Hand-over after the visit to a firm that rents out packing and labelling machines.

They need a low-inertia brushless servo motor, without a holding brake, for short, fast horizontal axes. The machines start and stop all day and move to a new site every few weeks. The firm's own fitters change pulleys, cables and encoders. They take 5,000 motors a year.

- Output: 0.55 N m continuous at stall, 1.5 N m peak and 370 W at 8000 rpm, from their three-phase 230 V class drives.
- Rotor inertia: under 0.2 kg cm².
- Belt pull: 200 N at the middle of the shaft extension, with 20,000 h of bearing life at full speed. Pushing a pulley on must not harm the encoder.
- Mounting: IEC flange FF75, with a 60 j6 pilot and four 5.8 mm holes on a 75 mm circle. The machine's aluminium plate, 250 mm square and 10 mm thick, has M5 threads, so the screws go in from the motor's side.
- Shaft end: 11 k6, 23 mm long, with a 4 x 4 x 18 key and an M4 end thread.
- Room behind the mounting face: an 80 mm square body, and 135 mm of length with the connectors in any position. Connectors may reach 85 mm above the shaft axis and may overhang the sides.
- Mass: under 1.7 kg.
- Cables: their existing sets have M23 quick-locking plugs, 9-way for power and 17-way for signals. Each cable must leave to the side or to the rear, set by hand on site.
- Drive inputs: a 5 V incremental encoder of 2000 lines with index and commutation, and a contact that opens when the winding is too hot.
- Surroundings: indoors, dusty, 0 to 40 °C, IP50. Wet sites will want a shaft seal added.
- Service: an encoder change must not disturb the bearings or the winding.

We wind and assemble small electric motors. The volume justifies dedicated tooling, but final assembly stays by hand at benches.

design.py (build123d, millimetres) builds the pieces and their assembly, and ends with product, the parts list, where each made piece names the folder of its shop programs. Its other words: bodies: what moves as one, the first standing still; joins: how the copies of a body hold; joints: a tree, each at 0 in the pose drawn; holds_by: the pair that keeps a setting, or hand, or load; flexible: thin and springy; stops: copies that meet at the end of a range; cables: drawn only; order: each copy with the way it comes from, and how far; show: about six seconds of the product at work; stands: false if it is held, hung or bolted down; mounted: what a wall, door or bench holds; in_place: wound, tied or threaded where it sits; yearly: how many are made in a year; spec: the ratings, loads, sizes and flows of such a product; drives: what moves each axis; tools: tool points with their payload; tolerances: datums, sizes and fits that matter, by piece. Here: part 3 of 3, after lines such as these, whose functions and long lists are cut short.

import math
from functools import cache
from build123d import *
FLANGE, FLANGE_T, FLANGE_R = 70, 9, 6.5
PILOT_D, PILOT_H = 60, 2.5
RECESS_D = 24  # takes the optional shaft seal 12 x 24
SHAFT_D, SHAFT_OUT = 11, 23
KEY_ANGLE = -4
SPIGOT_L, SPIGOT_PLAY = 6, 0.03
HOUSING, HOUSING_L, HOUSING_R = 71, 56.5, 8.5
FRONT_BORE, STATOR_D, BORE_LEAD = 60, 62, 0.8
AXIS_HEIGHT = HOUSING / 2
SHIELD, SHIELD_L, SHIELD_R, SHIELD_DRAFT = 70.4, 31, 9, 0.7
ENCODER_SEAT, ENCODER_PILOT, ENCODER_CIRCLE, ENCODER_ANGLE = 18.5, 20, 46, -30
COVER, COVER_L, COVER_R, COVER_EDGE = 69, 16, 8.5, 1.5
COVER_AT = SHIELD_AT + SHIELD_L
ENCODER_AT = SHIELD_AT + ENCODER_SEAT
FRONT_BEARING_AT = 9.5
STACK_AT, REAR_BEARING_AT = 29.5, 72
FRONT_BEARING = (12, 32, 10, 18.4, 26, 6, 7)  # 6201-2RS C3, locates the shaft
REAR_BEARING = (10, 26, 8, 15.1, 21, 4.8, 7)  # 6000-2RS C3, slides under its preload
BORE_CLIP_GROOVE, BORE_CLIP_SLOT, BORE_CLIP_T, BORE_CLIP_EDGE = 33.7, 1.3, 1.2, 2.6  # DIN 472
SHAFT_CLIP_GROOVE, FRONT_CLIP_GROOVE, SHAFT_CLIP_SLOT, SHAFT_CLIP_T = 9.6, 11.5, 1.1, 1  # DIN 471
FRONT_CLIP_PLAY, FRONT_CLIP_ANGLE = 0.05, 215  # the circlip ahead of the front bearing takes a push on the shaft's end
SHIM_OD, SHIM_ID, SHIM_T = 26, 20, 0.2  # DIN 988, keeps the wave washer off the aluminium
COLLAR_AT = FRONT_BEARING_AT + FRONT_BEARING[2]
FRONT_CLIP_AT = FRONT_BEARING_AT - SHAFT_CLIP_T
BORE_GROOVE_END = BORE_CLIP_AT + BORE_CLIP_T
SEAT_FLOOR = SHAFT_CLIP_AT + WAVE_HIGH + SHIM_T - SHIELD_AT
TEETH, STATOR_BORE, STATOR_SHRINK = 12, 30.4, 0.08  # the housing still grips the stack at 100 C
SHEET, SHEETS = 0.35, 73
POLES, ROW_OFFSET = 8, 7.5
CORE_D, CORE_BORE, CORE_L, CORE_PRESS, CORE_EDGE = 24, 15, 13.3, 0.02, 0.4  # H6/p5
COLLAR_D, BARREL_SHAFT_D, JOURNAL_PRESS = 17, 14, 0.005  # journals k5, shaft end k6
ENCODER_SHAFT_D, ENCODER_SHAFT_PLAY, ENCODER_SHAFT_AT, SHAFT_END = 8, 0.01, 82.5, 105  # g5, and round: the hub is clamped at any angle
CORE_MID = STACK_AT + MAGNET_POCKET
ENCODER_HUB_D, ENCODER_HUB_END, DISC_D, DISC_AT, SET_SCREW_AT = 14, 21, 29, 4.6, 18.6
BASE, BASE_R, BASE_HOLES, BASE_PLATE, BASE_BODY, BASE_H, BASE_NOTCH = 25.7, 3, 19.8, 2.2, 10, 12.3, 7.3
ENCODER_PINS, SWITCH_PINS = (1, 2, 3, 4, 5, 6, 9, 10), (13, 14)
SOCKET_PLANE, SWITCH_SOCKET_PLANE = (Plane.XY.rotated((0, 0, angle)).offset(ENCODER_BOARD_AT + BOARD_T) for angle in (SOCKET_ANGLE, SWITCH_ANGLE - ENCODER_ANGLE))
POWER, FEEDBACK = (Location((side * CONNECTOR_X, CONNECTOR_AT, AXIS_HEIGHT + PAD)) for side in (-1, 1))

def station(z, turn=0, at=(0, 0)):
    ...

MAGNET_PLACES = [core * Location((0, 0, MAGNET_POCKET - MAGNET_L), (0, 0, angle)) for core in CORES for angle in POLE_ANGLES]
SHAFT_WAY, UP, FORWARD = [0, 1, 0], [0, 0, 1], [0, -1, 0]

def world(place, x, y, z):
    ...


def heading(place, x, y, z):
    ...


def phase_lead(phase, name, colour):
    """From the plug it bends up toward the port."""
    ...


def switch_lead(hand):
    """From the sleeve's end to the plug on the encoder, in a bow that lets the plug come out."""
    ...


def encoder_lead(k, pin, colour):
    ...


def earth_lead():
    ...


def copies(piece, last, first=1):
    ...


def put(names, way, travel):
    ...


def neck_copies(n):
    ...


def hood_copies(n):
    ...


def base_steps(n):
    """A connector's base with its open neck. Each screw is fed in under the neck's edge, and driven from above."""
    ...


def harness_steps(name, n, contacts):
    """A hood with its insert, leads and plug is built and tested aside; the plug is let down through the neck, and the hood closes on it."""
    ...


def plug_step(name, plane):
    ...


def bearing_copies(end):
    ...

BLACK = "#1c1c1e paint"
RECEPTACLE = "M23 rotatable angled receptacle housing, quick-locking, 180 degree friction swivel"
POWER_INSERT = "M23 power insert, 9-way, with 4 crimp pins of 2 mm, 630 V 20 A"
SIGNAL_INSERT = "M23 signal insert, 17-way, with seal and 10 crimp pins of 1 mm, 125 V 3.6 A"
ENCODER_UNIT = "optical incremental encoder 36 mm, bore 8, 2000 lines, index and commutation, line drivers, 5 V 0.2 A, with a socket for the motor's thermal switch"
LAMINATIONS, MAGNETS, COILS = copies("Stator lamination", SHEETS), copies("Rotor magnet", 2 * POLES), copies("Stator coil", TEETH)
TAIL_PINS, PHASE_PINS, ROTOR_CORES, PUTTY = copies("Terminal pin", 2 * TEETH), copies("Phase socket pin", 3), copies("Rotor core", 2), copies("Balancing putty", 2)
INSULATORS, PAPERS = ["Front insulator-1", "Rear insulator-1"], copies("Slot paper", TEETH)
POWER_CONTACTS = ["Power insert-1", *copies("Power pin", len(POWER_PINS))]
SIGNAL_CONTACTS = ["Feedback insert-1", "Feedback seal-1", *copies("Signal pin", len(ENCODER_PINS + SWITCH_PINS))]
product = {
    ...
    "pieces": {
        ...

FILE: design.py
        "Encoder disc": {"bought": ENCODER_UNIT, "material": "glass", "finish": "clear", "grams": 1.3},
        "Encoder plug": {"bought": "keyed crimp plug, 10-way, 1.25 mm pitch, with latch, 50 V 1 A", "material": "PA6", "finish": "white plastic", "grams": 0.5},
        "Switch plug": {"bought": "keyed crimp plug, 2-way, 1.25 mm pitch, with latch, 50 V 1 A", "material": "PA6", "finish": "white plastic", "grams": 0.15},
        "Connector base": {"bought": RECEPTACLE, "material": "zinc", "finish": BLACK, "grams": 16},
        "Connector neck": {"bought": RECEPTACLE, "material": "zinc", "finish": BLACK, "grams": 26},
        "Connector hood": {"bought": RECEPTACLE, "material": "zinc", "finish": BLACK, "grams": 26},
        "Hood screw": {"bought": RECEPTACLE, "material": "steel", "finish": "blackened steel", "grams": 0.07},
        "Connector barrel": {"bought": RECEPTACLE, "material": "zinc", "finish": "nickel", "grams": 15},
        "Swivel friction sleeve": {"bought": RECEPTACLE, "material": "PA6", "finish": "white plastic", "grams": 0.3},
        "Swivel seal": {"bought": RECEPTACLE, "material": "rubber FKM", "finish": "green rubber", "grams": 0.2},
        "Connector base seal": {"bought": RECEPTACLE, "material": "rubber FKM", "finish": "green rubber", "grams": 0.2},
        "Power insert": {"bought": POWER_INSERT, "material": "PA6-GF30 V0", "finish": "#7d1820 plastic", "grams": 5},
        "Power pin": {"bought": POWER_INSERT, "material": "brass, gold-plated", "finish": "gold", "grams": 1},
        "Feedback insert": {"bought": SIGNAL_INSERT, "material": "PBT-GF30 V0", "finish": "white plastic", "grams": 5},
        "Feedback seal": {"bought": SIGNAL_INSERT, "material": "rubber FKM", "finish": "#6f9f66 rubber", "grams": 0.3},
        "Signal pin": {"bought": SIGNAL_INSERT, "material": "brass, gold-plated", "finish": "gold", "grams": 0.3},
    },
    "bodies": {
        "stator": ["Stator housing-1"],
        "rotor": ["Shaft-1", "Key-1", "Core key-1", *ROTOR_CORES, *MAGNETS, "Magnet band-1", *PUTTY, "Front bearing inner ring-1", "Rear bearing inner ring-1",
                  "Front shaft circlip-1", "Shaft circlip-1", "Encoder hub-1", "Encoder disc-1", "Hub set screw, thread lock-1",
                  "Front bearing balls-1", "Rear bearing balls-1"],
        "power elbow": [*neck_copies(1), *hood_copies(1), *POWER_CONTACTS],
        "feedback elbow": [*neck_copies(2), *hood_copies(2), *SIGNAL_CONTACTS],
    },
    "joins": [
        *[[sheet, "Stator housing-1", "press"] for sheet in LAMINATIONS],  # a shrink fit: the wound stack drops into the housing at 170 C
        *[[a, b, "glue"] for a, b in zip(LAMINATIONS, LAMINATIONS[1:])],  # bonding varnish
        *[[coil, insulator, "tie"] for coil in COILS for insulator in INSULATORS],
        *[[pin, "Rear insulator-1", "press"] for pin in TAIL_PINS],
        *[[pin, COILS[k // 2], "solder"] for k, pin in enumerate(TAIL_PINS)],
        *[[pin, "Connection board-1", "solder"] for pin in TAIL_PINS + PHASE_PINS],
        *[["Stator potting-1", other, "glue"] for other in ("Stator housing-1", "Thermal switch sleeve-1", "Connection board-1", *COILS, *INSULATORS, *PAPERS)],
        *[[dowel, "Stator housing-1", "press"] for dowel in (*copies("Dowel", 2), "Stator pin-1")],
        *[[fitted, "Shaft-1", "press"] for fitted in (*ROTOR_CORES, "Front bearing inner ring-1", "Rear bearing inner ring-1", "Key-1", "Core key-1")],
        *[[magnet, ROTOR_CORES[k // POLES], "glue"] for k, magnet in enumerate(MAGNETS)],
        *[["Magnet band-1", magnet, "tie"] for magnet in MAGNETS],
        *[[putty, core, "glue"] for putty, core in zip(PUTTY, ROTOR_CORES)],
        ["Bore circlip-1", "Front flange-1", "snap"],
        *[[clip, "Shaft-1", "snap"] for clip in ("Front shaft circlip-1", "Shaft circlip-1")],
        *[[plug, "Encoder board-1", "press"] for plug in ("Encoder plug-1", "Switch plug-1")],
        ["Phase plug-1", "Phase socket-1", "press"],
        *[[pin, "Power insert-1", "press"] for pin in POWER_CONTACTS[1:]],
        *[[pin, "Feedback insert-1", "press"] for pin in SIGNAL_CONTACTS[2:]],
        ["Power insert-1", "Connector barrel-1", "press"],
        ["Feedback insert-1", "Connector barrel-2", "press"],
    ],
    "joints": [
        {"name": "shaft", "type": "hinge", "on": "stator", "moves": "rotor", "at": [0, FRONT_BEARING_AT + FRONT_BEARING[2] / 2, AXIS_HEIGHT], "axis": SHAFT_WAY},
        {"name": "power swivel", "type": "hinge", "on": "stator", "moves": "power elbow", "at": world(POWER, 0, 0, BASE_H / 2), "axis": UP, "range": [-180, 0],
         "holds_by": ["Swivel friction sleeve-1", "Connector base-1"]},
        {"name": "feedback swivel", "type": "hinge", "on": "stator", "moves": "feedback elbow", "at": world(FEEDBACK, 0, 0, BASE_H / 2), "axis": UP, "range": [0, 180],
         "holds_by": ["Swivel friction sleeve-2", "Connector base-2"]},
    ],
    "stops": [{"joint": joint, "at": end, "between": [f"Connector neck-{n}", f"Connector base-{n}"]}
              for n, joint, ends in ((1, "power swivel", (-180, 0)), (2, "feedback swivel", (0, 180))) for end in ends],
    "drives": [{"joint": "shaft", "by": ["Stator coil-1", "Rotor core-1"], "rated": 0.55, "peak": 1.5, "speed": 8000 * 6, "brake": False}],
    "tools": [{"on": "Shaft-1", "at": [0, -SHAFT_OUT / 2, AXIS_HEIGHT], "payload_kg": 20}],
    # Supply: the drive with its fuses and current limit, the stop button and the 5 V supply stand in the cabinet, and reach the motor by its two receptacles.
    #   Motor rail, from the drive's three-phase bridge, 230 V class, 2.2 A rms at stall and 10 A crest at peak:
    #     power pins A, B, C -> three leads of 0.75 mm2 -> phase plug and socket -> connection board -> terminal pins -> four coils in series in each phase -> star point.
    #   Earth: power pin D -> lead of 0.75 mm2 -> ring terminal on the bare boss of the rear shield -> joint faces and screws -> the other metal shells.
    #   Encoder rail, from the drive, 5 V 0.2 A: feedback pins 9, 10 -> two wires -> encoder plug.
    #   Encoder signals A, B and index, with the commutation states at power-up: encoder plug -> six wires -> feedback pins 1 to 6.
    #   Thermal switch, a dry contact in the drive's 24 V 10 mA fault input: feedback pins 13, 14 -> two wires -> encoder plug -> encoder board -> switch plug
    #     -> two leads in the switch's sleeve, 3 mm or more from the board's copper. It opens at 150 C and the drive cuts the bridge.
    "cables": [
        *[phase_lead(phase, name, colour) for phase, (name, colour) in enumerate((("W", "blue"), ("V", "black"), ("U", "brown")))],
        earth_lead(),
        *[encoder_lead(k, pin, colour) for k, (pin, colour) in enumerate(zip(ENCODER_PINS + SWITCH_PINS, ("black", "white", "red", "orange", "green", "yellow", "grey", "brown", "blue", "violet")))],
        *[switch_lead(hand) for hand in (1, -1)],
    ],
    "order": [
        put("Stator housing-1", UP, 10),
        put("Stator pin-1", [0, 0, -1], 8),
        {"group": "wound stator", "steps": [
            *[put(sheet, SHAFT_WAY, 5) for sheet in LAMINATIONS],
            put(PAPERS, SHAFT_WAY, 28),
            put("Front insulator-1", FORWARD, 8),
            put("Rear insulator-1", SHAFT_WAY, 8),
            put(TAIL_PINS, SHAFT_WAY, 10),
            {"put": COILS, "in_place": "wound"},  # the winder strips each end and wraps it round its pin; the wraps are soldered before the board covers them
            put(["Thermal switch-1", "Thermal switch sleeve-1"], SHAFT_WAY, 10),
            put("Connection board-1", SHAFT_WAY, 15),
            put(["Phase socket-1", *PHASE_PINS], SHAFT_WAY, 10),  # all pins are soldered to the board now, before the potting
        ]},
        put("@wound stator", SHAFT_WAY, 45),
        {"put": ["Stator potting-1"], "in_place": "poured"},
        put("Dowel-1", FORWARD, 10),
        put("Dowel-2", SHAFT_WAY, 10),
        {"group": "front end", "steps": [
            put("Front flange-1", FORWARD, 10),
            put("Flange O-ring-1", SHAFT_WAY, 20),
            put(bearing_copies("Front"), SHAFT_WAY, 20),
            put("Front shim-1", SHAFT_WAY, 10),
            put("Bore circlip-1", SHAFT_WAY, 10),
            {"group": "rotor", "steps": [
                put("Shaft-1", FORWARD, 10),
                put("Core key-1", heading(station(0, KEY_ANGLE), 0, 1, 0), 6),
                *[put(core, SHAFT_WAY, 82) for core in ROTOR_CORES],
                *[put(magnet, heading(place, 1, 0, 0), 5) for magnet, place in zip(MAGNETS, MAGNET_PLACES)],  # they are magnetised once they are banded
                {"put": ["Magnet band-1"], "in_place": "wound"},
                *[put(dab, way, 5) for dab, way in zip(PUTTY, (FORWARD, SHAFT_WAY))],  # pressed into the rims on the balancing machine
                put(bearing_copies("Rear"), SHAFT_WAY, 40),
                put("Shaft circlip-1", SHAFT_WAY, 30),
            ]},
            put("@rotor", SHAFT_WAY, 50),
            put("Front shaft circlip-1", FORWARD, 35),
        ]},
        put("@front end", FORWARD, 105),
        put(copies("Flange screw, thread lock", 4), FORWARD, 20),
        {"group": "rear end", "steps": [
            put("Rear shield-1", SHAFT_WAY, 10),
            put("Shield O-ring-1", FORWARD, 10),
            put("Shim-1", FORWARD, 25),
            put("Wave washer-1", FORWARD, 25),
        ]},
        put("@rear end", SHAFT_WAY, 50),
        put(copies("Sealing ring", 4), SHAFT_WAY, 10),
        put(copies("Shield screw, thread lock", 4), SHAFT_WAY, 45),
        *base_steps(1),
        *base_steps(2),
        {"put": copies("Cable tie", 2), "in_place": "tied"},  # round each bundle of leads as it is let down, before the hood closes
        *harness_steps("power harness", 1, POWER_CONTACTS),
        *harness_steps("feedback harness", 2, SIGNAL_CONTACTS),
        put("Phase plug-1", SHAFT_WAY, 35),
        put(["Earth terminal-1", "Earth terminal sleeve-1"], SHAFT_WAY, 25),
        put("Earth spring washer-1", SHAFT_WAY, 25),
        put("Earth screw-1", SHAFT_WAY, 30),
        put(["Encoder base-1", "Encoder board-1", "Encoder cap-1", "Encoder hub-1", "Encoder disc-1"], SHAFT_WAY, 25),
        put(copies("Encoder screw, thread lock", 2), SHAFT_WAY, 25),
        plug_step("Encoder plug-1", SOCKET_PLANE),
        plug_step("Switch plug-1", SWITCH_SOCKET_PLANE),
        # Direct current in the winding holds the rotor; the hub is turned on its round seat to the commutation edge, and clamped
        put("Hub set screw, thread lock-1", heading(station(0, KEY_ANGLE), 0, 1, 0), 6),
        put("Cover gasket-1", SHAFT_WAY, 10),
        put("Encoder cover-1", SHAFT_WAY, 15),
        put(copies("Cover screw, thread lock", 4), SHAFT_WAY, 22),
        put("Key-1", heading(station(0, KEY_ANGLE), 0, 1, 0), 6),
    ],
    "show": [
        {"move": {"power swivel": -180, "feedback swivel": 180}, "seconds": 1.2},
        {"move": {"shaft": 720}, "seconds": 1.4},
        {"move": {"shaft": 450}, "seconds": 0.6},
        {"move": {"shaft": 1440}, "seconds": 1.6},
        {"move": {"power swivel": 0, "feedback swivel": 0}, "seconds": 1.2},
    ],
    "tolerances": {
        "Front flange": {"general": "ISO 2768-mK", "datums": [[0, (PILOT_D + FLANGE) / 4, 0], [PILOT_D / 2, 0, -PILOT_H / 2]], "features": [
            {"at": [PILOT_D / 2, 0, -PILOT_H / 2], "size": [-0.007, 0.012], "ra": 0.8},
            {"at": [0, 0, FRONT_BEARING_AT / 2], "size": "H8"},  # for the optional shaft seal
            {"at": [0, 0, FRONT_BEARING_AT + FRONT_BEARING[2] / 2], "size": "JS6", "position": 0.04, "ra": 0.8},
            {"at": [0, (RECESS_D + FRONT_BEARING[1]) / 4, FRONT_BEARING_AT], "place": 0.05},
            {"at": [0, (FRONT_BEARING[1] + BORE_CLIP_GROOVE) / 4, BORE_GROOVE_END], "place": 0.05},
            {"at": [(FRONT_BORE - SPIGOT_PLAY) / 2, 0, FLANGE_T + SPIGOT_L - 1], "size": "h7"}]},
        "Stator housing": {"general": "ISO 2768-mK", "datums": [[0, (STATOR_D + HOUSING) / 4, HOUSING_L], [0, 0, HOUSING_L - SPIGOT_L]], "features": [
            {"at": [0, 0, HOUSING_L - SPIGOT_L], "size": "H6", "ra": 0.8},
            {"at": [0, 0, SPIGOT_L], "size": "H7", "position": 0.02},
            {"at": [0, (STATOR_D + HOUSING) / 4, 0], "place": 0.05}]},
        "Rear shield": {"general": "ISO 2768-mK", "datums": [[0, -(STATOR_D + SHIELD) / 4, 0], [(STATOR_D - SPIGOT_PLAY) / 2, 0, 1 - SPIGOT_L]], "features": [
            {"at": [(STATOR_D - SPIGOT_PLAY) / 2, 0, 1 - SPIGOT_L], "size": "h7"},
            {"at": [0, 0, SEAT_FLOOR - REAR_BEARING[2] / 2], "size": "H7", "position": 0.02, "ra": 0.8},
            {"at": [0, (SHIM_OD + SHIM_ID) / 4, SEAT_FLOOR], "place": 0.05},
            {"at": [0, 0, ENCODER_SEAT - 1], "size": "H7", "position": 0.02},
            {"at": [0, ENCODER_PILOT / 2 + 3, ENCODER_SEAT], "place": 0.05}]},
        "Stator lamination": {"features": [{"at": [0, (STATOR_D + STATOR_SHRINK) / 2, SHEET / 2], "size": [-0.06, 0.025]}]},  # no sheet is loose in the housing's H6 bore
        "Rotor core": {"general": "ISO 2768-mK", "features": [{"at": [0, 0, CORE_L / 2], "size": "H6", "ra": 0.8}]},
        "Shaft": {"general": "ISO 2768-mK", "datums": [[0, COLLAR_D / 2 - 1, COLLAR_AT], [(FRONT_BEARING[0] + JOURNAL_PRESS) / 2, 0, COLLAR_AT - FRONT_BEARING[2] / 2]], "features": [
            {"at": [0, BARREL_SHAFT_D / 2 - 1, REAR_BEARING_AT], "place": 0.05},
            {"at": [0, (FRONT_BEARING[0] + FRONT_CLIP_GROOVE) / 4, FRONT_CLIP_AT - FRONT_CLIP_PLAY], "place": 0.03},
            {"at": [(CORE_BORE + CORE_PRESS) / 2, 0, CORE_MID], "size": [-0.002, 0.006], "ra": 0.8},  # p5
            {"at": [(SHAFT_D + JOURNAL_PRESS) / 2, 0, -SHAFT_OUT / 2], "size": [-0.004, 0.007], "ra": 0.8},  # k6
            {"at": [(FRONT_BEARING[0] + JOURNAL_PRESS) / 2, 0, COLLAR_AT - FRONT_BEARING[2] / 2], "size": [-0.004, 0.004], "ra": 0.4},  # k5
            {"at": [(REAR_BEARING[0] + JOURNAL_PRESS) / 2, 0, REAR_BEARING_AT + REAR_BEARING[2] / 2], "size": [-0.004, 0.002], "position": 0.01, "ra": 0.4},  # k5
            {"at": [(ENCODER_SHAFT_D - ENCODER_SHAFT_PLAY) / 2, 0, ENCODER_AT + SET_SCREW_AT], "size": [-0.001, 0.005], "position": 0.01, "ra": 0.4}]},  # g5
    },
    "stands": False,
    "mounted": ["Front flange-1"],
    "spec": {  # the watts are the output at the shaft
        "size": [HOUSING, SHAFT_OUT + COVER_AT + COVER_L, 111], "grams": 1400, "volts": 230, "watts": 370, "ip": 50, "rpm": 8000, "celsius": [0, 40],
        "mates": [["Front flange-1", "PCD 75"]],
        "loads": [{"on": "Shaft-1", "newtons": 200, "way": [0, 0, -1], "at": [0, -SHAFT_OUT / 2, AXIS_HEIGHT]}, {"joint": "shaft", "newton_metres": 1.5}],
    },
}
